**Bench welding positioner for hire: product brief**

**Who needs it and why**
- A rental firm lends welding equipment to small workshops. They need round work turned slowly under the torch, so that every seam can be welded flat.
- Users change weekly, get little training and treat the unit roughly.

**What it is**
- A bench-top rotary positioner: a powered turntable with a chuck, a tilting head, a control box and a foot switch.

**Work it must take**
- 200 kg with the table level.
- 100 kg with the table upright, for work 400 mm across and 100 mm long. This work must clear the machine at every tilt.
- Grip round work of 15 to 350 mm from outside and 60 to 280 mm from inside. Changing the jaw setting is allowed.
- The firm's own fixtures bolt on with three M8 screws on a 120 mm circle.

**Motion**
- Rotation at 0.5 to 5 rpm, both ways, also with 100 kg whose centre lies 75 mm off the axis.
- Tilt from 45° back to 90° forward, under full load. Anything worked by hand needs at most 150 N.
- Both axes hold their load when let go or when the power fails.
- Running against either end of the tilt, fully loaded and with 150 N on any hand control, does no damage.

**Welding and power**
- Carries 200 A of return current continuously, 300 A at 40% duty. None may reach the mains earth.
- 230 V single phase.
- Hands-free start and stop, timed runs, and a contact that switches the welder.

**Size and mass**
- Everything stands on a bench 900 x 900 mm.
- Level table no higher than 550 mm above the bench.
- At most 90 kg complete, for two people to lift.

**Volume and cost**
- 600 a year.
- Works cost of €1,200 at most.

The designer's answer:

**What the loads come to**

The rated case for tilt is the 100 kg job with the table upright. I put the table's face 109 mm from the tilt axis and the jaws' seat 67 mm above that. The job's centre is then 109 + 67 + 50 = 226 mm out, which gives 981 N x 0.226 m = 222 N m. Table and chuck add about 33 N m, so the tilt must lift and hold 255 N m.

Rotation has to lift 981 N x 0.075 m = 74 N m. The level table puts 1,960 N straight down the spindle.

**Two uprights, and how high**

A single column would leave one side free. But with the load 177 mm from its plate, it would take 1,960 N x 0.177 m = 347 N m of sideways bending, and would need a heavy boxed post. Two uprights share the weight at about 1 kN each. They are 4 mm S355 with edges folded 22 mm outward, tied by three 20 mm rods whose spigots line up the side frames.

The tilt axis stands 380 mm above the bench. The level table is then at 489 mm, and the chuck levers, which reach 238 mm, still pass 142 mm above the bench when the table is upright. The feet are 40 mm square tube, 530 mm long. Their front pads reach 277 mm ahead of the tilt axis and the rated job's centre only 226 mm, so it doesn't tip an unbolted unit. Longer work can, so the feet have anchor holes.

**Tilting by hand**

A powered tilt would need a second motor, reducer and drive, the dearest kind of bought group here. The cost aim rules that out for an axis that is set once per job.

A single-start worm turns a 50-tooth wheel of module 2.5. At about 41% efficiency the rated load asks 255 / (50 x 0.41) = 12.4 N m, or 109 N at the grip's 114 mm radius. A 30-tooth wheel would be quicker but would ask 182 N, over the limit. With the friction behind that 41%, the lead angle of 4.8° makes the worm self-locking; a pair that ran above 50% would creep back.

The teeth carry 255 / 0.0625 = 4.1 kN. The worm is hardened C45, and the throated bronze wheel is a catalogue part. Two thrust ball bearings at the rear block, one for each direction, take the 4.1 kN. The worm's line is 27 mm off the upright, so the thrust also bends the plate with 110 N m; a 10 mm strap on the outside ties both blocks together. A clamping lever presses the wheel against a dry lining, so that the head doesn't rock in the backlash.

The handwheel sits 310 mm behind the tilt axis. There I estimate about 30 mm between it and the 400 mm job tilted fully back.

**End stops for rough hands**

At the stop the worm may run at 55%, so 150 N gives 150 x 0.114 x 50 x 0.55 = 470 N m. With the load leaning the same way this makes 725 N m. A screw head near the hub would be the cheap stop, but force falls with radius. I use a 10 mm steel arm whose nose lands at radius 75 mm: 9.7 kN. The nose, 30 mm wide with a 15 mm lever, sees 9,700 x 15 / 1,500 = 97 MPa. The narrower foot beside it sees more, about 150 MPa by estimate, against the 235 at which S235 yields. Two 10 mm dowels carry the arm on the wheel. The horns it lands on are part of the ring welded to the right upright.

**Turning slowly without a brake**

The motor is a 120 W DC type at 1,800 rpm. A 60:1 worm reducer alone would turn the table at 30 rpm, so a 6:1 gearhead goes in front of it: 1,800 / 360 = 5 rpm. Torque is 0.64 x 360 x 0.4 = 92 N m against the 74 needed. A planetary drive alone would be more efficient, but off-centre work could drive it back, and it would need a brake. The size 050 reducer sits inside the head and the motor points to the rear.

A toggle as power switch would be hard to hit in a hurry. A red mushroom button takes its place on the control box: it latches when struck and cuts both poles of the transformer's supply, so it is the emergency stop too. Twisting it free starts nothing unless the pedal is held down, but then the table turns at once. That stays open: the circuit needs an interlock that wants the pedal released first.

The spindle is C45, held by a 6007 bearing and the reducer's hollow shaft. With the second support taken 80 mm below the bearing, the upright load puts about 3.4 kN on the 6007, whose static rating is about 10 kN. A long taper joins the 35 and 25 mm seats, because the spindle bends there. Where the 25 mm seat begins it sees 2,100 N x 48 mm / 1,530 mm³ = 66 MPa; even doubled for the notch, that is about half of the roughly 280 that C45 bears in reversed bending.

**A light chuck**

A lathe chuck of this diameter weighs 40 kg or more and would take the unit past 90 kg. Mine is about 14 kg: a cast-iron body, a scroll of 8 mm pitch turned by two flat levers, and three jaws. The top jaws bolt on in two positions and can be reversed, which covers the range without a second set.

**Keeping the current where it belongs**

A return clamp on the work would wind up its cable. A 40 x 25 mm copper-graphite brush runs on the table's bare underside instead, inside the slots, at 200 A / 1,000 mm² = 0.2 A/mm². Its aluminium holder stands on laminate and takes the return cable on an M8 screw.

Frame and head carry the welding potential, so they stay off the mains earth. The motor runs from a safety transformer, and the control box, when hung on the frame, sits on acetal spacers.

On a steel bench, steel pads would leave only paint between the frame and an earthed box standing beside it. The feet therefore stand on pads of 8 mm laminate, with their screw heads sunk 2.4 mm clear of the bench. The M8 anchor bolts need insulating sleeves for the 12 mm holes and insulating washers under their heads; plain bolts would bridge the pads. None of these is drawn yet.

**Making 600 a year**

Dedicated dies wouldn't pay at this volume. Frame and head are laser-cut, folded and welded. The tilt's accurate faces are kept away from weld distortion: the bearing hubs are turned and screwed on, and the stop ring is faced after welding. The spindle's boss is the exception. It is welded in with its seats finished, so they must be gauged afterwards. Only the chuck body earns a pattern; it is sand-cast with its three rails. Jaws and scroll are milled, with hardened wearing faces. Motor, reducer, worm wheel, bearings and switchgear are bought.

**Cables, assembly and service**

The motor cable hangs in a free loop behind the left upright. Four slack leads let the brush wear by 14 mm. Motor, welder and pedal plugs have different pin counts, so none fits another's socket.

The side frames are joined first, then the worm goes on. The complete head is lowered into mesh, and the trunnion discs slide in from outside. Table, chuck and box follow. Taking off the table gives access to the brush.

**Check against the brief**

- 200 kg level: met by calculation; with table and chuck the 6007 takes about 2.2 kN along its axis, against 5 kN, half its static rating. 100 kg upright: met by calculation for tilt and spindle; whether the three jaws alone hold a 400 mm job is to be tested. If they slip, 100 kg falls, so a label on the chuck must state what they hold upright, and heavier work must go on a bolted fixture.
- Clearance of the 400 x 100 mm job: to be tested; about 30 mm estimated at the handwheel.
- Grip: met. Outside 10 to 199 and 87 to 403 mm, inside 50 to 324 mm; the larger settings need the jaw heels off.
- Fixture screws: met, three M8 on 120 mm.
- Speed: 5 rpm met, both ways by the reversing toggle; steadiness at 0.5 rpm to be tested.
- Off-centre load: met by the motor, 92 against 74 N m; the bought reducer's rating at this speed is to be confirmed. Jaw force falls from an estimated 1.3 to 0.7 kN as the jaws open, so large off-centre work should be bolted to the table.
- Tilt range and hand forces: met by calculation, 135° and 127 N at the handwheel, its brake included, or 131 N with the load's centre also 75 mm off the spindle. The chuck's full 60 N m takes 60 / (2 x 0.225) = 133 N on each of its two levers.
- Holding without power: missed for tilt, since its worm locks at 41% efficiency but not at the 55% assumed for the stops. At 55% the load turns the worm with 255 / 50 x (2 - 1 / 0.55) = 0.9 N m; a 2 N m friction brake on its shaft must hold it, for 127 N at the grip. The brake's lining, spring and anchorage are still to be worked out. Rotation relies on the bought reducer's worm and is to be tested with an off-centre load.
- 150 N against the stops: missed. The stop stands it, but 470 / 0.0625 = 7.5 kN is about what I expect the bronze teeth and the upright beside the rear block to bear. A travelling-nut stop on the handwheel's shaft must take the hand's force before it reaches the teeth. Its thread, and how the nut lands without jamming after 18.75 turns, are still to be worked out.
- Welding current: heating to be tested. Separation from the mains earth is met with the box hung on its spacers, and also with the box standing clear of the frame on the same steel bench, since the laminate pads part frame and bench. With the frame bolted down, the separation depends on the anchor bolts' sleeves and washers, which must be added first. The return cable must go on the holder, or the current will seek the bearings.
- Supply: met, 230 V and 140 W.
- Start, timer and welder contact: met; the pedal starts and stops, the timer ends a run, and a relay closes the welder socket.
- Bench: met, about 780 x 740 mm with the jaws fully out.
- Table height: met, 489 mm.
- Mass: met, 76.3 kg, which leaves 13.7 kg for the parts still to be added.
- Cost: not costed, so the €1,200 isn't shown; parts and labour must be priced for 600 a year before release.

Some weak spots remain. The upright table passes the uprights at 3 mm, unguarded; fixed guards, still to be shaped, have to keep hands out at the sides and from below. In front the table itself swings in, so each upright gets a stuck-on warning sign to keep hands off while it is tilted. The tilt gear is open to dirt, and to fingers until it gets a sheet cover. Tilted fully back, the chuck levers pass the handwheel's shaft at about 10 mm; they must become loose ones, pushed out by a spring when let go.

**Not ready to hang 100 kg on**

The model that follows doesn't have the worm shaft's brake, the travelling-nut stop, the fixed guards, the tilt gear's cover, the loose chuck levers, the pedal interlock, the insulated anchor bolts or the warning signs yet. All of them hold up its release, and so does the chuck's label, which waits for the jaw test.

design.py (build123d, millimetres) builds the pieces and their assembly, and ends with product, the parts list, where each made piece names the folder of its shop programs. Its other words: bodies: what moves as one, the first standing still; joins: how the copies of a body hold; joints: a tree, each at 0 in the pose drawn; after: joints that move first; holds_by: the pair that keeps a setting, or hand, or load; stops: copies that meet at the end of a range; couples: gears, screws, belts and cables; springs: their two ends; cables: drawn only; order: each copy with the way it comes from, and how far; show: about six seconds of the product at work; comes_out: pulls right out; carries: the load of its use; yearly: how many are made in a year; spec: the ratings, loads, sizes and flows of such a product; drives: what moves each axis; tools: tool points with their payload; unit: two parts of one bought reducer or screw. Part 1 of 4:

FILE: design.py
"""Rotary welding positioner, 200 kg: tilting head, motor-driven 400 table, 300 lever chuck, control box and pedal."""

from math import asin, atan2, cos, degrees, hypot, pi, radians, sin, sqrt, tan

from build123d import *


# ---------------------------------------------------------------- sizes

PITCH = {3: 0.5, 4: 0.7, 5: 0.8, 6: 1, 8: 1.25, 10: 1.5, 12: 1.75}  # ISO 261 coarse
CLEAR = {3: 3.4, 4: 4.5, 5: 5.5, 6: 6.6, 8: 9, 10: 11, 12: 13.5}  # ISO 273 medium
SUNK = {5: 11.2, 6: 13.44}  # ISO 10642 heads
COUNTERBORE = {4: 9, 6: 11, 8: 14}
WASHER = {5: (5.3, 10, 1), 6: (6.4, 12, 1.6), 8: (8.4, 16, 1.6), 12: (13, 24, 2.5)}  # ISO 7089
SPRING_WASHER = {6: (6.1, 11.8, 1.6), 8: (8.2, 14.4, 2), 10: (10.2, 18.1, 2.2), 12: (12.2, 21, 2.5)}  # DIN 127
SHIM, SETTING_RING = (16, 22, 2), (20, 28, 1)  # DIN 988; the setting ring is picked in steps of 0.1 to the measured gap
DOWEL_D = 8  # ISO 2338
LEAD_IN, TIGHT = 0.5, 0.02  # chamfer at a fit; interference of dowels and keys

AXIS_Z, TILT, TILT_RANGE = 380, 27, (-45, 90)
LEVER_ANGLE = 85
JAW_ANGLES = (180, 300, 60)

# Side frames; places on an upright are (y, z) from the tilt axis
FOOT_SPAN, FOOT_Y, FOOT_L, FOOT_SLOPE = 370, -12, 530, 40
TUBE, TUBE_WALL, TUBE_R = 40, 3, 4
PAD_L, PAD_W, PAD_T = 60, 38, 8  # insulating: the frame carries the welding potential, and the bench may be earthed
PAD_SEAT, PAD_SCREWS = 5.5, [(-26, -10), (-26, 10)]  # from the anchor hole; the heads stay clear of the bench
ANCHOR_D, ANCHOR_IN = 12, 22
INNER_X = 177
UPRIGHT_W, UPRIGHT_T, UPRIGHT_R, UPRIGHT_LIP = 182, 4, 4, 22
UPRIGHT_TOP, UPRIGHT_BOTTOM = 68, PAD_T + TUBE - AXIS_Z
EAR_Y, EAR_FRONT_R, EAR_REAR_R, RELIEF_W, RELIEF_Y = 92, 69, 52, 4, 80
OUTER_X = INNER_X + UPRIGHT_T
PIVOT_D, PIVOT_PLAY = 44, 0.3  # H7 in the right upright, which carries the worm; the left one is cut so much larger
TIE_D, TIE_THREAD, TIE_TAP = 20, 12, 28
TIE_SPIGOT_D, TIE_SPIGOT_L, TIE_HOLE = 15.9, 5.5, 16.1  # the spigots put the two side frames in line
TIE_L = 2 * (INNER_X - SHIM[2])
TIE_AT = [(-41, -153), (-61, -312), (61, -312)]
STUD_D, STUD_L, STUD_TIP, STUD_TAP, STUD_PITCH, STUD_DROP, STUD_Z = 15, 35, 9, 14, 120, 143, -118
STUD_AT = [(-STUD_PITCH / 2, STUD_Z), (STUD_PITCH / 2, STUD_Z), (0, STUD_Z - STUD_DROP)]

# Trunnions
DISC_D, DISC_T, DISC_HOLE, DISC_SQUARE = 82, 12, 11, 44
DISC_SCREWS = [(x * DISC_SQUARE / 2, y * DISC_SQUARE / 2) for x, y in ((1, 1), (-1, 1), (-1, -1), (1, -1))]
RING_T, RING_BORE = 12, 44.5
BALL_JOINT, AXLE_PLAY, END_PLAY = (20, 35, 16, 12, 29), 0.02, 0.2  # GE20C: bore, outside, inner and outer width, ball; it lines itself up
THRUST_X = INNER_X - RING_T
BALL_X = THRUST_X - SETTING_RING[2] - END_PLAY - BALL_JOINT[2] / 2
HUB_D, HUB_FLANGE_D, HUB_FLANGE_T, HUB_RELIEF, HUB_CIRCLE = 46, 82, 9, (28, 4), 66
LINING = (46.5, 80, 3)  # the lock lever pulls the worm wheel against it
LOCK_L, LOCK_RISE, LOCK_ANGLE, LOCK_SCREW = 94, 44, 67, 70  # 100 N on the lever clamp with 4.7 kN, and the lining holds 55 N m

# Head; its coordinates have their origin where spindle and tilt axis meet, z along the spindle
HEAD_LEFT, HEAD_RIGHT, HEAD_W, HEAD_TOP, HEAD_BOTTOM = -152, 129, 172, 42, -47
SHELL_T, SHELL_R, END_T, END_STEP = 5, 5, 8, 1
SHELL_LIP, NOTCH_W, NOTCH_Y = 26, 98, 72
SHELL_X = (HEAD_LEFT + END_T, HEAD_RIGHT - END_T)
WELD_GAP = 0.3

# Tilt gear: hardened single-start worm on a throated bronze wheel, greased; lead angle 4.8 degrees, self-locking
# Rated for 100 kg with its centre 50 above the jaws' seat, table upright: 255 N m, 4.1 kN at the teeth, 12 N m at the worm, 110 N at the grip
MODULE, TEETH, WORM_PITCH_D, PRESSURE, BACKLASH = 2.5, 50, 30, 20, 0.15
GEAR_R, GEAR_T, GEAR_RIM, GEAR_SINK = MODULE * TEETH / 2, 24, 133, 8.5
WORM_LEAD, CENTRES = pi * MODULE, GEAR_R + WORM_PITCH_D / 2
WORM_X, WORM_L = THRUST_X - LINING[2] - GEAR_T / 2, 38
WORM_TIP_D, WORM_ROOT_D = WORM_PITCH_D + 2 * MODULE, WORM_PITCH_D - 2.4 * MODULE
WORM_GAP = WORM_LEAD / 2 - 2.4 * MODULE * tan(radians(PRESSURE))  # the groove's width at its root
WORM_NECK_D, COLLAR_D, COLLAR_L, JOURNAL_PLAY, WORM_PLAY = 23.5, 30, 6, 0.02, 0.05  # two locked nuts set the end play
NUT_SEAT_D, WORM_NUT_PITCH, NUT_RELIEF = 18, 1.5, (15.7, 3.15)  # M18 x 1.5, over which bush and thrust bearings pass freely; its relief's diameter and width
THRUST_BEARING = (20, 35, 10)  # 51104
BLOCK_H, BLOCK_CORNER, BLOCK_TAP, BLOCK_DOWEL_DEPTH = INNER_X - WORM_X, 7, 11, 6
FRONT_AT, FRONT_L, FRONT_W, FRONT_NOSE, FRONT_THREAD = -29.5, 15, 26, 13, 5  # the front block only steadies the worm
REAR_AT, REAR_L, REAR_W, REAR_NOSE, REAR_THREAD = 61, 34, 36, 18, 6  # the rear block takes its thrust, both ways
FRONT_SCREWS, REAR_SCREWS = [(x * 8.5, 0) for x in (-1, 1)], [(x * 12, y * 11) for x in (-1, 1) for y in (-1, 1)]
FRONT_BUSH, REAR_BUSH, BUSH_PLAY = (14, 16, FRONT_L), (20, 23, 30), 0.04  # ISO 3547: shaft, seat, length; the bore's oversize once pressed in
STRAP_SPAN, STRAP_W, STRAP_T = (-40, 80), 40, 10
STUB_AT, STUB_D, STUB_L, STUB_PLAY, SLEEVE_D, CROSS_PIN = 110, 16, 30, 0.03, 25, (5, 24)  # the handwheel's shaft is pinned on the worm's end
WHEEL_AT, WHEEL_HUB, WHEEL_BORE, WHEEL_D, WHEEL_KEY, WHEEL_WASHER = 310, 30, 18, 250, (6, 6, 22), (6.4, 24, 2)  # a finger's room behind the sweep of the reversed jaws
WHEEL_RIM, WHEEL_DISH, GRIP_D, GRIP_L, GRIP_PIN = 22, 30, 25, 80, 10
GRIP_R = (WHEEL_D - WHEEL_RIM) / 2

# Tilt stops: the nose of a steel arm, dowelled to the wheel's idle side, lands on two horns of the stop ring; they bear the hand and the rated load together
STOP_ANGLE = 90 - sum(TILT_RANGE) / 2  # the arm points up at mid travel, so both horns are alike
STOP_FOOT_RADII, STOP_FOOT_ANGLE, STOP_NOSE_W, STOP_T, STOP_FILLET, STOP_CORNER = (42, 62), 90, 30, 10, 5, 1
STOP_DOWEL, STOP_DOWEL_R, STOP_DOWEL_ANGLE, STOP_DOWEL_PLAY = (10, 35), 50, 65, 0.05  # ISO 2338, pressed into the wheel; the arm goes over both at once
STOP_SCREW_R, STOP_THREAD, STOP_TAP = 52, 6, 12
HORN_RADII, HORN_BAR_Z = (65, 85), (-27, -48)  # the bar under the pivot ties both horns to the ring

# Spindle and its drive
TABLE_Z, TABLE_D, TABLE_T = 109, 400, 14
BOSS_D, BOSS_TOP, BOSS_SPIGOT, BOSS_BORE, BOSS_SINK = 120, 75, 110, 56, 12.5
BEARING = (35, 62, 14)  # 6007-2RS
BEARING_Z = BOSS_TOP - BEARING[2]
CAP_D, CAP_T, CAP_CIRCLE, CAP_TAP = 118, 6, 104, 11  # the cap's screws pass beside the spindle's flange
FLANGE_D, FLANGE_T, FLANGE_CIRCLE, SPIGOT_D, SHOULDER_D = 90, 12, 75, 40, 42
SHAFT_D, SHAFT_KEY, SHAFT_TAP, SHAFT_FLOAT, NECK_D, NECK_TAPER = 25, (8, 7, 70), 20, 0.3, 34.5, 15
TABLE_DOWEL_ANGLE, TABLE_DOWEL_L = 165, 16
KEY_DEPTH = {5: 3, 6: 3.5, 8: 4}  # DIN 6885, in the shaft
END_WASHER_D, END_WASHER_T = 38, 6
REDUCER_Z, REDUCER_W, REDUCER_HUB, REDUCER_CENTRES = -12, 87, 92, 50  # size 050 worm reducer
REDUCER_SPIGOT, REDUCER_CIRCLE, REDUCER_FLANGE, REDUCER_TAP = 70, 85, 80, 10
REDUCER_FACE, HUB_TOP, HUB_BOTTOM = REDUCER_Z + REDUCER_W / 2, REDUCER_Z + REDUCER_HUB / 2, REDUCER_Z - REDUCER_HUB / 2
WORM_RATIO, GEARHEAD_RATIO = 60, 6
MOTOR_SQUARE, MOTOR_CIRCLE, INPUT_D, INPUT_KEY = 90, 104, 14, (5, 5, 20)
GEARHEAD_L, MOTOR_FLANGE_T, YOKE_END, MOTOR_END, MOTOR_D, BRUSH_CAP_AT = 62, 10, 146, 182, 84, 163
GLAND_TIP, GLAND_ANGLE = 60, 65

# Welding earth brush, on the head's top; it runs on the table's bare, faced underside, inside the slots; heights from the holder's foot
BRUSH_X, BRUSH_W, BRUSH_T, BRUSH_L, BRUSH_CORNER, BRUSH_PLAY, BRUSH_POCKET = 89, 40, 25, 32, 4, 0.4, 10
INSULATOR_W, INSULATOR_L, INSULATOR_T, INSULATOR_CORNER, INSULATOR_PITCH, SEAT_DEPTH = 44, 118, 8, 4, 104, 2
HOLDER_W, HOLDER_L, HOLDER_H, WINDOW_R, HOLDER_SINK, HOLDER_TAP = 40, 70, 40, 5.2, 1.5, 10
HOLDER_SCREWS = [(10, way * 28) for way in (-1, 1)]
BRUSH_Z = TABLE_Z - TABLE_T - BRUSH_L - HEAD_TOP - INSULATOR_T
LEAD_D, LEAD_PITCH, LEAD_Z, LEAD_SLOT_W, LEAD_SLOT_Z = 6, 7, BRUSH_Z + 7, 29, BRUSH_Z + 2  # the slot is open at the top, so the leads follow 14 of wear
LUG_AT, RETURN_AT, BRUSH_LUG_T = (-6, 11), (-6, 30), 2.4
SPRING_D, SPRING_WIRE, SPRING_COILS, SPRING_FREE = 18, 1.6, 6, 51  # 65 N on a new brush, 30 N on a worn one
SPRING_L = SEAT_DEPTH + BRUSH_Z + BRUSH_POCKET

# Table and chuck; z from the table's face
SLOTS, SLOT_W, SLOT_FROM, SLOT_TO, SLOT_ANGLE = 6, 9, 108, 183, 30
RECESS_W, RECESS_DEPTH = 13.5, 6  # sinks an M8 bolt head under each slot
RING_RADII, RING_DEPTH, TABLE_EDGE, TABLE_SINK = (104, 154), 0.6, 1, 8.5
CHUCK_D, CHUCK_BORE, CHUCK_CIRCLE, CHUCK_RIM, CHUCK_FACE, CHUCK_SEAT = 300, 100, 120, 15, 33, 20
RAIL_W, RAIL_TOP, RAIL_DRAFT, RAIL_ROOT = 54, 40, 5, 2
OILER_R, OILER_ANGLE, OILER_D, OILER_PRESS = 100, 240, 8, 0.025
BACK_D, BACK_TOP, REGISTER, REGISTER_PLAY, HUB_END = 164, 8, 1, 0.04, 6  # the table centres the back plate, and that the body's hub
CHUCK_HUB, HUB_PLAY, POCKET_D, POCKET_TOP, SCROLL_PLAY, BACK_TAP = 140, 0.05, 282, 24, 0.1, 11
SCROLL_D, SCROLL_FLOOR, SCROLL_PITCH, RIDGE_W, RIDGE_FROM, RIDGE_ARCS, ARC_ANGLE = 280, 19.9, 8, 3.8, 78, 44, 60
SCROLL_BOTTOM, SCROLL_TOP = BACK_TOP + SCROLL_PLAY, POCKET_TOP - SCROLL_PLAY
LEVER_W, LEVER_T, LEVER_TIP, LEVER_SAG = 26, 6, 238, 8
LEVER_FROM, LEVER_SCREWS, LEVER_TAP = 88, (100, 126), 7.5
JAW_W, JAW_PLAY, JAW_FROM, JAW_TO, JAW_TOP, JAW_LEAD = 18, 0.1, 48, 149, 36.5, 1
GUIDE_W, GUIDE_Z, SLOT_FLOOR = 26, (28, 33), 19.8
WING_W, WING_Z = GUIDE_W - 0.6, (GUIDE_Z[0] + JAW_PLAY / 2, GUIDE_Z[1] - JAW_PLAY / 2)
JAW_UNDER, TOOTH_TIP, TOOTH_W, TOOTH_RADII, TOOTH_SKEW = 24.2, 20.2, 3.8, (76, 140), 0.11
TOP_JAW_W, JAW_CLOSED = 17.2, 10
JAW_TIP, POST_L, POST_TOP, BAR_TO, BAR_TOP, NOSE_Z, JAW_SINK = 10.5, 20, 99, 94, 67, 43, 7.5
JAW_SCREW, JAW_SCREW_PITCH, JAW_TAP, JAW_DRILL = 61, 21, 9, 11
JAW_SCREWS = [JAW_SCREW + k * JAW_SCREW_PITCH for k in range(3)]  # the third takes the top jaw reversed
TENON_W, TENON_H, TENON_DEPTH = 8, 2.5, 3
TENONS = [r + JAW_SCREW_PITCH / 2 for r in JAW_SCREWS[:2]]
HEEL_FROM, HEEL_TO, HEEL_CORNER, SET_SCREW_Z = 95.5, 132, 7, 30.4
PEG_AT, PEG_D, PEG_L = 122, 10, 10.5
PEG_R = PEG_D / 2 - 0.06
JAW_TRAVEL = (JAW_CLOSED / 2 - JAW_TIP, 68)  # grips 10 to 199; heels off and top jaws reversed, 87 to 403; holds 50 to 324 from inside

# Control box; its origin is the middle of the front panel's lower edge
BOX_AT, BOX_W, BOX_L, BOX_H, BOX_T, VISOR = (-437, -31, 0), 120, 255, 248, 1.2, 25
BOX_LIP, BOX_GAP = 25, 0.2
COVER_SCREW_Y, COVER_SCREW_Z, COVER_SCREW_X = (15, BOX_L - 15), (14, 222), 48
LOUVRE, LOUVRE_Y, LOUVRE_Z, LOUVRE_PITCH, LOUVRE_ROWS = (72, 12, 5), (70, 180), 50, 18.5, 9
HANDLE_Y, HANDLE_PITCH, HANDLE_L, HANDLE_W, HANDLE_H = 118, 122, 148, 26, 38
COLUMN, ROWS, KNOB_Z, TIMER_Z, TIMER_CUTOUT = 32.5, (203, 158), 116, 42, 45
LAMP_AT, RESET_AT, POWER_AT = (-COLUMN, ROWS[0]), (0, ROWS[0]), (COLUMN, ROWS[0])
TOGGLES_AT = [(-COLUMN, ROWS[1]), (0, ROWS[1]), (COLUMN, ROWS[1])]  # auto or foot, lock, direction
BUSH_THREAD, POT_THREAD, SOCKET_THREAD, PANEL_PLAY = 12, 9, 16, 0.3
SOCKETS_AT = [(0, 130), (0, 165), (0, 95)]  # motor, welder, pedal
FUSE_AT, INLET_AT, INLET_CUTOUT, INLET_PITCH = (-20, 205), (-25, 68), (27.5, 20), 40
BREAKER_AT, WELD_SWITCH_AT = (32, 125), (32, 175)
EARTH_AT, COVER_EARTH_AT, EARTH_STUD = (30, 68), (8, 168), 4  # the cover's stud lies under the handle
SPACER_D, SPACER_L, SPACER_STUD, SPACER_TAP, SPACER_TIP_TAP = 20, 40, (6, 12), 12, STUD_TIP + 2  # the box screws to the studs by three insulating spacers
MOUNT_Y, MOUNT_Z = 170, 195  # so hung, it clears the chuck levers by 26
MOUNT_AT = [(MOUNT_Y + y, MOUNT_Z + z - STUD_Z) for y, z in STUD_AT]
CLINCH_HOLE, STANDOFF_HOLE = {3: 4.2, 4: 5.4}, 4.2
MAINS_D, EARTH_D = 3.5, 2.4  # cores of 0.75 mm2; those of the mains run in an insulating sleeve, clear of the low-voltage wires
RELAYS_AT, RELAY_PITCH = [(180, 92), (180, 66)], 59
TOROID_AT, TOROID_D, TOROID_BORE, TOROID_H, TOROID_SEAT, TOROID_STUD = (0, 172), 110, 40, 50, 34, 6

# Speed drive, on the box's right wall
DRIVE_AT, BOARD_L, BOARD_W, BOARD_T, BOARD_CORNER, BOARD_INSET, STANDOFF_L = (135, 156), 120, 90, 1.6, 2, 5, 8
BOARD_SCREWS = [(x * (BOARD_L / 2 - BOARD_INSET), y * (BOARD_W / 2 - BOARD_INSET)) for x in (-1, 1) for y in (-1, 1)]
TRAY_L, TRAY_W, TRAY_H, TRAY_T, TRAY_SCREWS = 132, 98, 50, 1.5, [(-30, 0), (30, 0)]
LID_T, LID_SPAN, LID_LIP, LID_SCREW = 0.8, (-49, 22), 16, (-13, 41)
TERMINAL_PITCH, TERMINAL_Y, TERMINAL_H = 5.08, 38, 14
POWER_POLES = [-45 + 2 * k * TERMINAL_PITCH for k in range(4)]  # the two ends of the 40 V winding, armature plus and minus
CONTROL_POLES = [14 + k * TERMINAL_PITCH for k in range(5)]  # potentiometer low, wiper, high; run contact

# Pedal; its origin is the middle of its rear edge
PEDAL_AT, PEDAL_TURN, PEDAL_W, PEDAL_L, PEDAL_H, PEDAL_PIVOT, PEDAL_STROKE = (-363, -97, 0), -3, 70, 106, 24, (-26, 12), 4
COIL_AT, COIL_R, COIL_TURNS, COIL_PITCH = (-325, 285, 2.5), 55, 7.25, 4.6  # its lead of 3 m reaches the floor; the spare length lies behind the box

UP = (Align.CENTER, Align.CENTER, Align.MIN)
CUT = Mode.SUBTRACT


# ---------------------------------------------------------------- features

def polar(r, angle):
    return r * cos(radians(angle)), r * sin(radians(angle))


def circle_of(d, count, start=0):
    return [polar(d / 2, start + 360 * k / count) for k in range(count)]


def turned(points, angle):
    c, s = polar(1, angle)
    return [(x * c - y * s, x * s + y * c) for x, y in points]


def eased(section):
    """The corners of a section; one with a third number is chamfered by it."""
    corners = []
    for before, (r, z, *size), after in zip(section[-1:] + section, section, section[1:] + section):
        for other in (before, after) if size else ():
            part = size[0] / hypot(other[0] - r, other[1] - z)
            corners.append((r + (other[0] - r) * part, z + (other[1] - z) * part))
        corners += [] if size else [(r, z)]
    return corners


def spin(section, mode=Mode.ADD, on=Plane.XY):
    """Revolves a half section of (radius, z) corners."""
    with BuildSketch(Plane(on.origin, on.x_dir, -on.y_dir)) as half:
        Polygon(*eased(section), align=None)
    revolve(half.sketch, Axis(on.origin, on.z_dir), mode=mode)


def rounds(d, z0, z1, at=((0, 0),), mode=Mode.ADD, on=Plane.XY):
    with Locations(*[on.location * Pos(x, y, min(z0, z1)) for x, y in at]):
        Cylinder(d / 2, abs(z1 - z0), align=UP, mode=mode)


def holes(d, z0, z1, at=((0, 0),), on=Plane.XY):
    rounds(d, z0, z1, at, CUT, on)


def block(xs, ys, zs, mode=Mode.ADD):
    with Locations((sum(xs) / 2, sum(ys) / 2, sum(zs) / 2)):
        Box(*(abs(b - a) for a, b in (xs, ys, zs)), mode=mode)


def about(width, middle=0):
    return middle - width / 2, middle + width / 2


def slab(length, width, radius, z0, z1, at=(0, 0), mode=Mode.ADD, on=Plane.XY):
    with BuildSketch(on.offset(z0)) as outline, Locations(at):
        RectangleRounded(length, width, radius)
    extrude(outline.sketch, z1 - z0, on.z_dir, mode=mode)


def hexagon(across, z0, z1, mode=Mode.ADD):
    with BuildSketch(Plane.XY.offset(z0)) as outline:
        RegularPolygon(across / 2, 6, major_radius=False)
    extrude(outline.sketch, z1 - z0, (0, 0, 1), mode=mode)


def drill_depth(d, thread):
    return thread + 2 * PITCH[d]


def tapped(d, face, depth, at=((0, 0),), on=Plane.XY):
    """Blind threads from a face; a negative depth goes down."""
    holes(d, face, face + depth, at, on)
    holes(round(d - PITCH[d] + 0.01, 1), face, face + drill_depth(d, abs(depth)) * (1 if depth > 0 else -1), at, on)


def countersunk(d, face, way, at, below=0, on=Plane.XY):
    """Seats for ISO 10642 heads that lie so far below a face; way, 1 or -1, goes into it."""
    r = SUNK[d] / 2 + below
    for x, y in at:
        spin([(0, face), (r, face), (0, face + way * r)], CUT, Plane(on.from_local_coords((x, y, 0)), on.x_dir, on.z_dir))


def keyway(key, d, middle):
    """A DIN 6885 seat in a shaft along z, open to +x."""
    with BuildSketch(Plane.YZ.offset(d / 2 - KEY_DEPTH[key[0]])) as seat, Locations((0, middle)):
        SlotOverall(key[2], key[0] - TIGHT, rotation=90)
    extrude(seat.sketch, key[1], mode=CUT)


def fold(start, along, out, up, t, r, height):
    """A right-angle bend of inside radius r and its leg, from the edge start + along of a sheet's outer face."""
    plane = Plane(start, out, Vector(out).cross(Vector(up)))
    with BuildSketch(plane) as section:
        with Locations((0, r + t)):
            Circle(r + t)
            Circle(r, mode=CUT)
        Rectangle(r + t, r + t, align=Align.MIN, mode=Mode.INTERSECT)
        if height > r + t:
            with Locations((r, r + t)):
                Rectangle(t, height - r - t, align=Align.MIN)
    extrude(section.sketch, Vector(along).length, Vector(along).normalized())


ON_XZ = Plane((0, 0, 0), (1, 0, 0), (0, -1, 0))  # places are (x, z), depths run along -y


# ---------------------------------------------------------------- frame

def make_foot():
    slope = TUBE * tan(radians(FOOT_SLOPE))
    with BuildPart() as foot:
        with BuildSketch(Plane.YZ):
            RectangleRounded(TUBE, TUBE, TUBE_R)
            RectangleRounded(TUBE - 2 * TUBE_WALL, TUBE - 2 * TUBE_WALL, TUBE_R - TUBE_WALL, mode=CUT)
        extrude(amount=FOOT_L / 2, both=True)
        with BuildSketch(Plane.XZ):
            Polygon((-FOOT_L / 2, -TUBE / 2), (FOOT_L / 2, -TUBE / 2), (FOOT_L / 2 - slope, TUBE / 2), (slope - FOOT_L / 2, TUBE / 2), align=None)
        extrude(amount=TUBE, both=True, mode=Mode.INTERSECT)
        holes(ANCHOR_D, -TUBE / 2, TUBE_WALL - TUBE / 2, [(way * (FOOT_L / 2 - ANCHOR_IN), 0) for way in (-1, 1)])
        holes(4, -TUBE / 2, TUBE_WALL - TUBE / 2, [(way * (FOOT_L / 2 - ANCHOR_IN + x), y) for way in (-1, 1) for x, y in PAD_SCREWS])  # M4 for the pads
    return foot.part


def make_foot_pad():
    with BuildPart() as pad:
        slab(PAD_L, PAD_W, 2, 0, PAD_T, (ANCHOR_IN - PAD_L / 2, 0))
        holes(ANCHOR_D, 0, PAD_T)
        holes(CLEAR[4], 0, PAD_T, PAD_SCREWS)
        holes(COUNTERBORE[4], 0, PAD_SEAT, PAD_SCREWS)
    return pad.part


def under_block(middle, places):
    """Places (across, along) on a worm block's foot, as (y, z) on the upright."""
    return [(middle + along, across - CENTRES) for across, along in places]


FRONT_SCREWS_AT, REAR_SCREWS_AT = under_block(FRONT_AT, FRONT_SCREWS), under_block(REAR_AT, REAR_SCREWS)
BLOCK_HOLES = [(CLEAR[FRONT_THREAD], FRONT_SCREWS_AT), (CLEAR[REAR_THREAD], REAR_SCREWS_AT)]
BLOCK_DOWELS_AT = [(FRONT_AT, -CENTRES), (REAR_AT, -CENTRES)]
LIP_TOPS = {-1: UPRIGHT_TOP - EAR_FRONT_R - RELIEF_W, 1: UPRIGHT_TOP - EAR_REAR_R - RELIEF_W}  # front, rear


def upright_holes(hand):
    """Diameter and places of the cut holes; hand is -1 on the left, 1 on the right."""
    own = [(PIVOT_D + PIVOT_PLAY, [(0, 0)]), (CLEAR[8], STUD_AT)] if hand < 0 else [(PIVOT_D, [(0, 0)]), *BLOCK_HOLES]
    return [(d, [(hand * y, z) for y, z in at]) for d, at in [(CLEAR[8], DISC_SCREWS), (TIE_HOLE, TIE_AT)] + own]


def upright_web(hand, half):
    """The flat of an upright out to half its width, with the round top and the two bend reliefs."""
    with BuildSketch() as web:
        for side, radius in ((-1, EAR_FRONT_R), (1, EAR_REAR_R)):
            way, ear = hand * side, UPRIGHT_TOP - radius
            with BuildLine():
                Polyline((way * (EAR_Y - radius), UPRIGHT_TOP), (0, UPRIGHT_TOP), (0, UPRIGHT_BOTTOM), (way * half, UPRIGHT_BOTTOM), (way * half, LIP_TOPS[side]), (way * RELIEF_Y, LIP_TOPS[side]))
                ThreePointArc((way * RELIEF_Y, LIP_TOPS[side]), (way * (RELIEF_Y - RELIEF_W / 2), ear - RELIEF_W / 2), (way * RELIEF_Y, ear))
                Line((way * RELIEF_Y, ear), (way * EAR_Y, ear))
                RadiusArc((way * EAR_Y, ear), (way * (EAR_Y - radius), UPRIGHT_TOP), -way * radius)
            make_face()
        for d, at in upright_holes(hand):
            with Locations(*at):
                Circle(d / 2, mode=CUT)
    return web.sketch


def upright(hand):
    flat = UPRIGHT_W / 2 - UPRIGHT_R - UPRIGHT_T
    with BuildPart() as plate:
        extrude(upright_web(hand, flat), UPRIGHT_T, (0, 0, 1))
        for side, top in LIP_TOPS.items():
            fold((hand * side * flat, UPRIGHT_BOTTOM, 0), (0, top - UPRIGHT_BOTTOM, 0), (hand * side, 0, 0), (0, 0, 1), UPRIGHT_T, UPRIGHT_R, UPRIGHT_LIP)
        if hand > 0:
            holes(DOWEL_D + TIGHT, 0, UPRIGHT_T, BLOCK_DOWELS_AT)
    return plate.part


def make_left_upright():
    return upright(-1)


def make_right_upright():
    return upright(1)


def pivot_ring():
    rounds(DISC_D, 0, RING_T)
    holes(RING_BORE, 0, RING_T)
    holes(8, 0, RING_T, DISC_SCREWS)


def make_pivot_ring():
    with BuildPart() as ring:
        pivot_ring()
    return ring.part


def make_stop_ring():  # the right pivot ring, on a bar with two horns whose tips are the tilt's stops; its bare face sets the wheel over the worm, and is milled after welding
    roots = [polar(r, degrees(asin(z / r))) for r, z in zip(HORN_RADII, HORN_BAR_Z)]
    tips = [polar(r, STOP_ANGLE + TILT_RANGE[0] - degrees(asin(STOP_NOSE_W / 2 / r))) for r in HORN_RADII]
    with BuildPart() as ring:
        with BuildSketch() as outline:
            with BuildLine():
                for root, tip, r in zip(roots, tips, HORN_RADII):
                    Line((0, root[1]), root)
                    RadiusArc(tip, root, r)
                Line(*tips)
                mirror(about=Plane.YZ)
            make_face()
            Circle(DISC_D / 2)
            for corner, radius in ((roots[0], STOP_FILLET), (roots[1], STOP_FILLET), (tips[0], STOP_FILLET), (tips[1], STOP_CORNER)):
                fillet(outline.vertices().filter_by_position(Axis.Y, *about(0.1, corner[1])), radius)
        extrude(amount=RING_T, dir=(0, 0, 1))
        pivot_ring()
    return ring.part


TIE_SECTION = [(0, -TIE_SPIGOT_L), (TIE_SPIGOT_D / 2, -TIE_SPIGOT_L, LEAD_IN), (TIE_SPIGOT_D / 2, 0), (TIE_D / 2, 0, 0.3),
               (TIE_D / 2, TIE_L, 0.3), (TIE_SPIGOT_D / 2, TIE_L), (TIE_SPIGOT_D / 2, TIE_L + TIE_SPIGOT_L, LEAD_IN), (0, TIE_L + TIE_SPIGOT_L)]


def make_tie_rod():
    with BuildPart() as rod:
        spin(TIE_SECTION)
        tapped(TIE_THREAD, -TIE_SPIGOT_L, TIE_TAP)
        tapped(TIE_THREAD, TIE_L + TIE_SPIGOT_L, -TIE_TAP)
    return rod.part


STUD_SECTION = [(0, 0), (STUD_D / 2, 0, LEAD_IN), (STUD_D / 2, STUD_L, 1), (3, STUD_L), (3, STUD_L + 2), (4, STUD_L + 2), (4, STUD_L + STUD_TIP, 0.8), (0, STUD_L + STUD_TIP)]


def make_box_stud():
    with BuildPart() as stud:
        spin(STUD_SECTION)  # M8 tip
        tapped(8, 0, STUD_TAP)
    return stud.part


SPIGOT_END = DISC_T + UPRIGHT_T + RING_T
AXLE_R, AXLE_END, DISC_SPIGOT_R = (BALL_JOINT[0] - AXLE_PLAY) / 2, SPIGOT_END + SETTING_RING[2] + BALL_JOINT[2] + 1, PIVOT_D / 2 - 0.02
DISC_SECTION = [(DISC_HOLE / 2, 0), (DISC_D / 2, 0, 1), (DISC_D / 2, DISC_T, LEAD_IN), (DISC_SPIGOT_R, DISC_T), (DISC_SPIGOT_R, SPIGOT_END, 1),
                (AXLE_R, SPIGOT_END), (AXLE_R, AXLE_END, 1), (DISC_HOLE / 2, AXLE_END)]


def make_trunnion_disc():
    with BuildPart() as disc:
        spin(DISC_SECTION)
        holes(CLEAR[8], 0, DISC_T, DISC_SCREWS)
    return disc.part


def trunnion_ring(bore, d, width, mode):
    """One ring of a spherical plain bearing: what lies inside the ball, or outside it."""
    with BuildPart() as ring:
        spin([(bore / 2, -width / 2, 0.3), (d / 2, -width / 2, LEAD_IN), (d / 2, width / 2, LEAD_IN), (bore / 2, width / 2, 0.3)])
        Sphere(BALL_JOINT[4] / 2 + (0.02 if mode == CUT else 0), mode=mode)
    return ring.part


def make_trunnion_inner_ring():
    return trunnion_ring(*BALL_JOINT[:3], Mode.INTERSECT)


def make_trunnion_outer_ring():
    return trunnion_ring(*BALL_JOINT[:2], BALL_JOINT[3], CUT)


def make_worm_bush(shaft, d, length):
    with BuildPart() as bush:
        spin([((shaft + BUSH_PLAY) / 2, -length / 2), (d / 2, -length / 2, LEAD_IN), (d / 2, length / 2, LEAD_IN), ((shaft + BUSH_PLAY) / 2, length / 2)])
    return bush.part


RACE_T = 3


def make_thrust_race():  # the shaft's washer of a thrust ball bearing, with the balls' cage
    bore, d, height = THRUST_BEARING
    with BuildPart() as race:
        rounds(d, 0, RACE_T)
        rounds(d - 2, RACE_T, height - RACE_T)
        holes(bore, 0, RACE_T)
        holes(bore + 2, RACE_T, height)
    return race.part


def make_thrust_seat():  # its housing washer
    return make_washer(THRUST_BEARING[0] + 1, THRUST_BEARING[1], RACE_T)


def block_outline(width, nose):
    return eased([(-width / 2, -BLOCK_H), (width / 2, -BLOCK_H), (width / 2, nose, BLOCK_CORNER), (-width / 2, nose, BLOCK_CORNER)])


def worm_block(length, width, nose, bore, thread, screws):
    with BuildPart() as bearer:
        with BuildSketch():
            Polygon(*block_outline(width, nose), align=None)
            Circle(bore / 2, mode=CUT)
        extrude(amount=length / 2, both=True)
        for way in (-1, 1):
            spin([(0, way * length / 2), (bore / 2 + LEAD_IN, way * length / 2), (0, way * (length - bore - 2 * LEAD_IN) / 2)], CUT)
        tapped(thread, BLOCK_H, -BLOCK_TAP, screws, ON_XZ)
        holes(DOWEL_D - TIGHT, BLOCK_H, BLOCK_H - BLOCK_DOWEL_DEPTH, on=ON_XZ)
        holes(DOWEL_D - 0.2, BLOCK_H, BLOCK_H - BLOCK_DOWEL_DEPTH - 1, on=ON_XZ)
    return bearer.part


FRONT_BLOCK, REAR_BLOCK = (FRONT_L, FRONT_W, FRONT_NOSE, FRONT_BUSH[1], FRONT_THREAD, FRONT_SCREWS), (REAR_L, REAR_W, REAR_NOSE, REAR_BUSH[1], REAR_THREAD, REAR_SCREWS)


def make_front_worm_block():
    return worm_block(*FRONT_BLOCK)


def make_rear_worm_block():
    return worm_block(*REAR_BLOCK)


def make_worm_strap():  # ties the two blocks, so that the thrust doesn't dish the upright
    with BuildPart() as strap:
        slab(STRAP_SPAN[1] - STRAP_SPAN[0], STRAP_W, 5, 0, STRAP_T, (sum(STRAP_SPAN) / 2, -CENTRES))
        for d, at in BLOCK_HOLES:
            holes(d, 0, STRAP_T, at)
    return strap.part


WORM_SHOULDER = REAR_AT - REAR_L / 2 - THRUST_BEARING[2]
WORM_NUTS_AT = 2 * REAR_AT - WORM_SHOULDER + WORM_PLAY
WORM_FRONT, WORM_REAR, JOURNAL_END, COLLAR_AT = FRONT_AT - FRONT_L / 2, STUB_AT + STUB_L, 2 * REAR_AT - WORM_SHOULDER - 1, WORM_SHOULDER - COLLAR_L
FRONT_JOURNAL_R, REAR_JOURNAL_R, STUB_R = (FRONT_BUSH[0] - JOURNAL_PLAY) / 2, (REAR_BUSH[0] - JOURNAL_PLAY) / 2, (STUB_D - STUB_PLAY) / 2
CROSS_PIN_AT, RELIEF_END = STUB_AT + STUB_L / 2, JOURNAL_END + NUT_RELIEF[1]


def worm_section(stock=0):
    """With so much left on the two journals and the stub; behind the rear one stands the thread for the nuts."""
    front, rear, stub = FRONT_JOURNAL_R + stock, REAR_JOURNAL_R + stock, STUB_R + stock
    return [(0, WORM_FRONT), (front, WORM_FRONT, 1 + stock), (front, -WORM_L / 2), (WORM_TIP_D / 2, -WORM_L / 2, 2), (WORM_TIP_D / 2, WORM_L / 2), (WORM_NECK_D / 2, WORM_L / 2),
            (WORM_NECK_D / 2, COLLAR_AT), (COLLAR_D / 2, COLLAR_AT), (COLLAR_D / 2, WORM_SHOULDER, LEAD_IN), (rear, WORM_SHOULDER), (rear, JOURNAL_END, 0.3 + stock),
            (NUT_SEAT_D / 2, JOURNAL_END), (NUT_SEAT_D / 2, STUB_AT, 0.4), (stub, STUB_AT), (stub, WORM_REAR, LEAD_IN + stock), (0, WORM_REAR)]


def make_tilt_worm():
    root, crest = WORM_ROOT_D / 2, WORM_TIP_D / 2 + 0.5
    mouth = WORM_GAP / 2 + (crest - root) * tan(radians(PRESSURE))
    with BuildSketch(Plane.XZ) as gap:
        Polygon((root, -WORM_GAP / 2), (crest, -mouth), (crest, mouth), (root, WORM_GAP / 2), align=None)
    groove = sweep(gap.sketch, Helix(WORM_LEAD, WORM_LEAD, root), is_frenet=True)
    with BuildPart() as worm:
        spin(worm_section())
        for turn in range(-3, 3):
            add(groove.moved(Pos(0, 0, turn * WORM_LEAD)), mode=CUT)
        spin([(d / 2, z) for d, z in ((NUT_RELIEF[0], JOURNAL_END), (COLLAR_D, JOURNAL_END), (COLLAR_D, RELIEF_END), (NUT_RELIEF[0], RELIEF_END))], CUT)
        holes(CROSS_PIN[0] - TIGHT, *about(STUB_D), [(0, CROSS_PIN_AT)], Plane.YZ)
    return worm.part


WHEEL_SEAT_R, WHEEL_END, WHEEL_TAP, WHEEL_KEY_AT = WHEEL_BORE / 2 - 0.01, WHEEL_AT + WHEEL_HUB - 1, 16, WHEEL_AT + WHEEL_HUB / 2 - 1
SHAFT_SECTION = [(0, WORM_REAR + 1), (STUB_D / 2, WORM_REAR + 1), (STUB_D / 2, STUB_AT), (SLEEVE_D / 2, STUB_AT, LEAD_IN),
                 (SLEEVE_D / 2, WHEEL_AT, LEAD_IN), (WHEEL_SEAT_R, WHEEL_AT), (WHEEL_SEAT_R, WHEEL_END, LEAD_IN), (0, WHEEL_END)]


def make_handwheel_shaft():
    with BuildPart() as shaft:
        spin(SHAFT_SECTION)
        holes(CROSS_PIN[0], *about(SLEEVE_D), [(0, CROSS_PIN_AT)], Plane.YZ)
        keyway(WHEEL_KEY, WHEEL_BORE, WHEEL_KEY_AT)
        tapped(6, WHEEL_END, -WHEEL_TAP)
    return shaft.part


GRIP_Z = WHEEL_DISH + WHEEL_RIM / 2 + 2


def make_handwheel():  # DIN 950
    with BuildPart() as wheel:
        spin([(WHEEL_BORE / 2, 0), (21, 0, 1), (23, WHEEL_HUB, 1), (WHEEL_BORE / 2, WHEEL_HUB)])
        with Locations((0, 0, WHEEL_DISH)):
            Torus(GRIP_R, WHEEL_RIM / 2)
        for angle in (0, 120, 240):
            for r, z, size in ((16, WHEEL_HUB / 2, (13, 22)), (GRIP_R, WHEEL_DISH, (10, 16))):
                with BuildSketch(Plane((*polar(r, angle), z), (0, 0, 1), (*polar(1, angle), 0))):
                    RectangleRounded(*size, 4)
            loft()
        block((0, WHEEL_BORE / 2 + 2.8), about(WHEEL_KEY[0]), (0, WHEEL_HUB), CUT)
        for d, z0, z1 in ((18, WHEEL_DISH, GRIP_Z), (GRIP_PIN, GRIP_Z, GRIP_Z + GRIP_L - 4), (14, GRIP_Z + GRIP_L - 4, GRIP_Z + GRIP_L)):  # the grip's boss, pin and head
            rounds(d, z0, z1, [(GRIP_R, 0)])
    return wheel.part


def make_handwheel_grip():  # DIN 98
    bore, seat = GRIP_PIN / 2 + 0.05, GRIP_L - 4.2
    with BuildPart() as grip:
        spin([(bore, 0.2), (8, 0.2), (8, 12), (GRIP_D / 2, 50), (GRIP_D / 2, 66), (10, GRIP_L, 1), (7.3, GRIP_L), (7.3, seat), (bore, seat)])
    return grip.part


def make_lock_lever():
    with BuildPart() as lever:
        spin([(0, -LOCK_SCREW), (5, -LOCK_SCREW, 0.8), (5, 0), (10, 0), (10, 9), (12.5, 9), (11, 34, 2), (0, 34)])  # M10
        with BuildSketch(Plane((6, 0, 23), (0, 1, 0), (1, 0, 0))):
            RectangleRounded(16, 14, 5)
        with BuildSketch(Plane((LOCK_L - 6, 0, LOCK_RISE), (0, 1, 0), (1, 0, 0))):
            RectangleRounded(12, 9, 4)
        loft()
        with Locations((LOCK_L - 4, 0, LOCK_RISE)):
            Sphere(8.5)
    return lever.part


# ---------------------------------------------------------------- head

SHELL_FLAT = HEAD_W / 2 - SHELL_R - SHELL_T
NOTCH_X = about(NOTCH_W, -REDUCER_CENTRES)
INSULATOR_SCREWS = [(0, y) for y in about(INSULATOR_PITCH)]
HUB_SCREWS, GEAR_DOWEL = circle_of(HUB_CIRCLE, 4, 45), (0, -HUB_CIRCLE / 2)
GEAR_DOWEL_HOLE = DOWEL_D + 0.1  # the wheel goes over pilot and dowel at once
STOP_SCREW_AT, STOP_DOWELS_AT = [(STOP_SCREW_R, 0)], [polar(STOP_DOWEL_R, angle) for angle in about(STOP_DOWEL_ANGLE)]


def make_head_shell():
    height, middle = HEAD_TOP - HEAD_BOTTOM, (HEAD_TOP + HEAD_BOTTOM) / 2
    with BuildPart() as shell:
        with BuildSketch(Plane.YZ.offset(SHELL_X[0])), Locations((0, middle)):
            RectangleRounded(HEAD_W, height, SHELL_R + SHELL_T)
            RectangleRounded(HEAD_W - 2 * SHELL_T, height - 2 * SHELL_T, SHELL_R, mode=CUT)
        extrude(amount=SHELL_X[1] - SHELL_X[0])
        block(SHELL_X, about(HEAD_W - 2 * SHELL_LIP), (HEAD_BOTTOM, middle), CUT)  # open below for the reducer
        block(NOTCH_X, (NOTCH_Y, HEAD_W / 2), (HEAD_BOTTOM, HEAD_TOP), CUT)  # the gear motor passes here
        block(NOTCH_X, (0, HEAD_W / 2), (HEAD_BOTTOM, middle), CUT)
        holes(BOSS_SPIGOT + WELD_GAP, middle, HEAD_TOP)
        holes(5, HEAD_TOP - SHELL_T, HEAD_TOP, [(BRUSH_X + x, y) for x, y in INSULATOR_SCREWS])
    return shell.part


def end_plate():
    slab(HEAD_W - 2 * END_STEP, HEAD_TOP - HEAD_BOTTOM - 2 * END_STEP, SHELL_R + SHELL_T - END_STEP, 0, END_T, (0, (HEAD_TOP + HEAD_BOTTOM) / 2))
    holes(HUB_D + WELD_GAP, 0, END_T)


def make_left_end_plate():
    with BuildPart() as plate:
        end_plate()
        holes(6, 0, END_T, HUB_SCREWS)
    return plate.part


def make_right_end_plate():
    with BuildPart() as plate:
        end_plate()
        holes(8, 0, END_T, HUB_SCREWS)
        holes(DOWEL_D + TIGHT, 0, END_T, [GEAR_DOWEL])
    return plate.part


def hub_section(plate, flange_t, end, hole):
    """A hub that is screwed to an end plate; z is the distance from the spindle. Its seat is 35 M7."""
    pilot, seat, floor, back = HUB_D / 2 - 0.02, (BALL_JOINT[1] - TIGHT) / 2, BALL_X - BALL_JOINT[3] / 2, plate - END_T
    nose = [(pilot, plate + flange_t), (pilot, end, LEAD_IN)] if end > plate + flange_t + 1 else []
    step = [(HUB_RELIEF[0] / 2, floor - HUB_RELIEF[1]), (hole / 2, floor - HUB_RELIEF[1])] if hole < HUB_RELIEF[0] else []
    return [(hole / 2, back), (pilot, back, 1), (pilot, plate), (HUB_FLANGE_D / 2, plate, LEAD_IN), (HUB_FLANGE_D / 2, plate + flange_t, LEAD_IN), *nose,
            (seat, end, LEAD_IN), (seat, floor), (HUB_RELIEF[0] / 2, floor), *step]


LEFT_HUB_FACE, RIGHT_HUB_FACE = BALL_X + BALL_JOINT[3] / 2, BALL_X + BALL_JOINT[2] / 2
LEFT_HUB_SECTION = hub_section(-HEAD_LEFT, LEFT_HUB_FACE + HEAD_LEFT, LEFT_HUB_FACE, HUB_RELIEF[0])
RIGHT_HUB_SECTION = hub_section(HEAD_RIGHT, HUB_FLANGE_T, RIGHT_HUB_FACE, 10)  # M10 for the lock lever


def make_left_hub():
    with BuildPart() as hub:
        spin(LEFT_HUB_SECTION)
        holes(CLEAR[6], -HEAD_LEFT, LEFT_HUB_FACE, HUB_SCREWS)
        countersunk(6, LEFT_HUB_FACE, -1, HUB_SCREWS)
    return hub.part


def make_right_hub():
    with BuildPart() as hub:
        spin(RIGHT_HUB_SECTION)
        holes(CLEAR[8], HEAD_RIGHT, HEAD_RIGHT + HUB_FLANGE_T, HUB_SCREWS)
        holes(DOWEL_D - TIGHT, HEAD_RIGHT, HEAD_RIGHT + HUB_FLANGE_T, [GEAR_DOWEL])
    return hub.part


def gear_flank(across, side):
    """Three points of the flank that the worm's thread rolls out in a plane so far off the wheel's middle."""
    worm_r, lead, slant = WORM_PITCH_D / 2, WORM_LEAD / 2 / pi, tan(radians(PRESSURE))
    root, tip = sqrt((worm_r + 1.6 * MODULE) ** 2 - across ** 2) - worm_r, -1.5 * MODULE
    points = []
    for depth in (root, (root + tip) / 2, tip):
        height = worm_r + depth
        r = hypot(height, across)
        along = side * ((WORM_LEAD / 2 + BACKLASH) / 2 - (r - worm_r) * slant) + lead * atan2(across, height)
        contact = depth / (side * slant * height / r + lead * across / r ** 2)
        points.append(polar(hypot(GEAR_R - depth, contact), degrees(atan2(contact, GEAR_R - depth) - (contact - along) / GEAR_R)))
    return points

def make_worm_wheel():
    with BuildPart() as gap:
        for across in [k * (GEAR_T / 2 + 0.5) / 2 for k in range(-2, 3)]:
            with BuildSketch(Plane.XY.offset(across)):
                with BuildLine():
                    flanks = [ThreePointArc(*gear_flank(across, side)) for side in (-1, 1)]
                    Line(flanks[0] @ 0, flanks[1] @ 0)
                    Line(flanks[0] @ 1, flanks[1] @ 1)
                make_face()
        loft()
    with BuildPart() as wheel:
        rounds(GEAR_RIM, *about(GEAR_T))
        Torus(CENTRES, WORM_PITCH_D / 2 - MODULE, mode=CUT)  # the throat
        with PolarLocations(0, TEETH):
            add(gap.part, mode=CUT)
        holes(HUB_D, *about(GEAR_T))
        holes(CLEAR[8], *about(GEAR_T), HUB_SCREWS)
        holes(COUNTERBORE[8], GEAR_T / 2 - GEAR_SINK, GEAR_T / 2, HUB_SCREWS)
        holes(GEAR_DOWEL_HOLE, *about(GEAR_T), [GEAR_DOWEL])
        tapped(STOP_THREAD, GEAR_T / 2, -STOP_TAP, turned(STOP_SCREW_AT, STOP_ANGLE))
        holes(STOP_DOWEL[0] - TIGHT, *about(GEAR_T), turned(STOP_DOWELS_AT, STOP_ANGLE))
    return wheel.part


def make_stop_arm():  # the dowels carry the torque, and the screw keeps it on the wheel
    inner, outer = STOP_FOOT_RADII
    with BuildPart() as arm:
        with BuildSketch() as outline:
            Circle(outer)
            Polygon((0, 0), *[polar(2 * outer, angle) for angle in about(STOP_FOOT_ANGLE)], align=None, mode=Mode.INTERSECT)
            Rectangle(HORN_RADII[1], STOP_NOSE_W, align=(Align.MIN, Align.CENTER))
            Circle(inner, mode=CUT)
            heels, toes, roots, nose = outline.vertices().group_by(Axis.X)
            fillet(heels + toes + nose, STOP_CORNER)
            fillet(outline.vertices().filter_by_position(Axis.X, *about(0.1, roots[0].X)), STOP_FILLET)
        extrude(amount=STOP_T, dir=(0, 0, 1))
        holes(STOP_DOWEL[0] + STOP_DOWEL_PLAY, 0, STOP_T, STOP_DOWELS_AT)
        holes(CLEAR[STOP_THREAD], 0, STOP_T, STOP_SCREW_AT)
        countersunk(STOP_THREAD, STOP_T, -1, STOP_SCREW_AT)
    return arm.part


REDUCER_SCREWS, CAP_SCREWS = circle_of(REDUCER_CIRCLE, 4, 45), circle_of(CAP_CIRCLE, 4)
BOSS_SECTION = [(REDUCER_SPIGOT / 2, REDUCER_FACE, LEAD_IN), (BOSS_SPIGOT / 2, REDUCER_FACE, 1), (BOSS_SPIGOT / 2, HEAD_TOP), (BOSS_D / 2, HEAD_TOP), (BOSS_D / 2, BOSS_TOP, 1),
                (BEARING[1] / 2, BOSS_TOP, LEAD_IN), (BEARING[1] / 2, BEARING_Z), (BOSS_BORE / 2, BEARING_Z), (BOSS_BORE / 2, REDUCER_FACE + 4), (REDUCER_SPIGOT / 2, REDUCER_FACE + 4)]


def make_bearing_boss():
    with BuildPart() as boss:
        spin(BOSS_SECTION)  # seat 62 H7 for the bearing, register 70 H8 for the reducer
        holes(CLEAR[8], REDUCER_FACE, BOSS_TOP, REDUCER_SCREWS)
        holes(COUNTERBORE[8], BOSS_TOP - BOSS_SINK, BOSS_TOP, REDUCER_SCREWS)
        tapped(5, BOSS_TOP, -CAP_TAP, CAP_SCREWS)
    return boss.part


def make_bearing_cap():
    with BuildPart() as cap:
        rounds(CAP_D, 0, CAP_T)
        holes(BOSS_BORE, 0, CAP_T)
        holes(CLEAR[5], 0, CAP_T, CAP_SCREWS)
        countersunk(5, CAP_T, -1, CAP_SCREWS)
    return cap.part


def make_bearing_outer_ring():
    with BuildPart() as ring:
        spin([(22.05, 0.5), (27, 0.5), (27, 0), (BEARING[1] / 2, 0, 0.6), (BEARING[1] / 2, BEARING[2], 0.6), (27, BEARING[2]), (27, BEARING[2] - 0.5), (22.05, BEARING[2] - 0.5)])
    return ring.part


def make_bearing_inner_ring():
    with BuildPart() as ring:
        spin([(BEARING[0] / 2, 0, 0.6), (22, 0), (22, BEARING[2]), (BEARING[0] / 2, BEARING[2], 0.6)])
    return ring.part


FLANGE_TOP, SHAFT_END = TABLE_Z - TABLE_T, HUB_BOTTOM - SHAFT_FLOAT
TABLE_SCREWS = circle_of(FLANGE_CIRCLE, 4, 30)
TABLE_DOWEL = polar(FLANGE_CIRCLE / 2, TABLE_DOWEL_ANGLE)
SHAFT_SEAT_D, BEARING_SEAT_D = SHAFT_D - 0.014, BEARING[0] + 0.012  # g6 in the reducer, m5 in the bearing
SHAFT_STEP, SEAT_STEP = HUB_TOP + 2, BEARING_Z - 1


def spindle_section(stock=0):
    """With so much left on the two seats; a long taper joins them, for the load bends the spindle here."""
    shaft, seat, top = SHAFT_SEAT_D / 2 + stock, BEARING_SEAT_D / 2 + stock, TABLE_Z - REGISTER - 0.5
    return [(0, SHAFT_END), (shaft, SHAFT_END, 1 + stock), (shaft, SHAFT_STEP + 2 * stock), (NECK_D / 2, SHAFT_STEP + NECK_TAPER), (NECK_D / 2, SEAT_STEP - 1), (seat, SEAT_STEP),
            (seat, BOSS_TOP), (SHOULDER_D / 2, BOSS_TOP), (SHOULDER_D / 2, FLANGE_TOP - FLANGE_T),
            (FLANGE_D / 2, FLANGE_TOP - FLANGE_T, LEAD_IN), (FLANGE_D / 2, FLANGE_TOP, LEAD_IN), (SPIGOT_D / 2 - 0.02, FLANGE_TOP), (SPIGOT_D / 2 - 0.02, top, 1), (0, top)]


def make_spindle():
    with BuildPart() as spindle:
        spin(spindle_section())
        keyway(SHAFT_KEY, SHAFT_D, REDUCER_Z)
        holes(8, FLANGE_TOP - FLANGE_T, FLANGE_TOP, TABLE_SCREWS)
        holes(DOWEL_D - TIGHT, FLANGE_TOP - FLANGE_T, FLANGE_TOP, [TABLE_DOWEL])
        tapped(10, SHAFT_END, SHAFT_TAP)
    return spindle.part


def make_end_washer():
    with BuildPart() as disc:
        rounds(END_WASHER_D, 0, END_WASHER_T)
        holes(CLEAR[10], 0, END_WASHER_T)
    return disc.part


ON_INPUT = Plane((-REDUCER_CENTRES, 0, 0), (1, 0, 0), (0, 1, 0))
MOTOR_SCREWS = circle_of(MOTOR_CIRCLE, 4, 45)


def make_reducer_case():
    corners = [(x, y) for x in (-74, 50) for y in (-49, 49)]
    with BuildPart() as case:
        block((-76, 54), about(108), about(64))
        rounds(104, *about(REDUCER_W))
        rounds(REDUCER_SPIGOT - 0.04, *about(REDUCER_HUB))
        for corner in corners:
            slab(20, 20, 4, *about(REDUCER_W - 2), corner)
        for y in range(-30, 31, 12):  # cooling ribs
            block((-84, 60), about(3, y), about(76))
        rounds(60, -58, REDUCER_FLANGE, on=ON_INPUT)
        slab(MOTOR_SQUARE, MOTOR_SQUARE, 8, REDUCER_FLANGE - 10, REDUCER_FLANGE, on=ON_INPUT)
        holes(8.5, *about(REDUCER_W), corners)
        holes(82, -17, 17)  # oil room
        holes(40.1, *about(REDUCER_HUB))
        for way in (-1, 1):  # lip seals, and M8 x 10 on an 85 circle
            holes(62, way * (REDUCER_HUB / 2 - 1.5), way * REDUCER_HUB / 2)
            holes(8, way * REDUCER_W / 2, way * (REDUCER_W / 2 - REDUCER_TAP), REDUCER_SCREWS)
        holes(24.1, -50.1, REDUCER_FLANGE, on=ON_INPUT)
        holes(32, -30.1, 30.1, on=ON_INPUT)
        holes(REDUCER_SPIGOT, REDUCER_FLANGE - 4, REDUCER_FLANGE, on=ON_INPUT)
        holes(6, REDUCER_FLANGE - 10, REDUCER_FLANGE, MOTOR_SCREWS, ON_INPUT)
    return case.part


def make_reducer_wheel():
    with BuildPart() as wheel:
        rounds(40, *about(REDUCER_HUB))
        rounds(48, -16.95, 16.95)
        rounds(2 * REDUCER_CENTRES - 29, -12, 12)
        holes(SHAFT_D, *about(REDUCER_HUB))
        block((0, SHAFT_D / 2 + 3.3), about(SHAFT_KEY[0]), about(REDUCER_HUB), CUT)
    return wheel.part


def make_reducer_worm():
    with BuildPart() as worm:
        rounds(24, -50, REDUCER_FLANGE - 5)
        rounds(28, -30, 30)
        holes(INPUT_D, REDUCER_FLANGE - 36, REDUCER_FLANGE)
        block((0, INPUT_D / 2 + 2.3), about(INPUT_KEY[0]), (REDUCER_FLANGE - 36, REDUCER_FLANGE), CUT)
    return worm.part


def make_gearhead_case():
    with BuildPart() as case:
        slab(MOTOR_SQUARE, MOTOR_SQUARE, 8, 0, GEARHEAD_L)
        rounds(REDUCER_SPIGOT - 0.04, -3, 0)
        holes(17.1, -3, 26)
        holes(72, 26, GEARHEAD_L)
        holes(CLEAR[6], 0, GEARHEAD_L, MOTOR_SCREWS)
    return case.part


def make_gearhead_shaft():
    with BuildPart() as shaft:
        spin([(0, -33), (INPUT_D / 2 - 0.01, -33, LEAD_IN), (INPUT_D / 2 - 0.01, -4), (8.5, -4), (8.5, 26.05), (31, 26.05), (31, 36), (0, 36)])
        rounds(26, 36, 54, circle_of(40, 3))  # planets on their carrier
        keyway(INPUT_KEY, INPUT_D, -19)
    return shaft.part


def make_motor_stator():
    flange = GEARHEAD_L + MOTOR_FLANGE_T
    with BuildPart() as stator:
        slab(MOTOR_SQUARE, MOTOR_SQUARE, 8, GEARHEAD_L, flange)
        rounds(MOTOR_D, flange, YOKE_END)
        holes(MOTOR_D - 10, flange + 4, YOKE_END)
        rounds(MOTOR_D - 10, 84, 138)  # two ferrite poles
        holes(57, 84, 138)
        block(about(MOTOR_D - 14), about(20), (84, 138), CUT)
        holes(12.1, GEARHEAD_L, flange + 4)
        holes(CLEAR[6], GEARHEAD_L, flange, MOTOR_SCREWS)
    return stator.part


def make_motor_end_cap():
    with BuildPart() as cap:
        spin([(MOTOR_D / 2 - 5, YOKE_END), (MOTOR_D / 2, YOKE_END), (MOTOR_D / 2 - 1, MOTOR_END, 2), (0, MOTOR_END), (0, 178), (6.05, 178), (6.05, 170), (MOTOR_D / 2 - 5, 170)])
        for way in (-1, 1):  # notches of the two tie screws
            slab(20, 13, 6, MOTOR_END - 7, MOTOR_END, (way * MOTOR_D / 2, 0), CUT)
        holes(14, *about(MOTOR_D + 2), [(0, BRUSH_CAP_AT)], ON_XZ)
        rounds(15, MOTOR_D / 2 - 4, GLAND_TIP, [(BRUSH_CAP_AT, 0)], on=Plane((0, 0, 0), (0, 0, 1), (*polar(1, GLAND_ANGLE), 0)))  # cable gland
    return cap.part


def make_motor_brush():
    with BuildPart() as holder:
        spin([(0, 14.05), (4, 14.05), (4, 24), (7, 24), (7, MOTOR_D / 2 + 0.5, LEAD_IN), (0, MOTOR_D / 2 + 0.5)])
        block(about(14), about(1.5), (MOTOR_D / 2 - 1, MOTOR_D), CUT)
    return holder.part
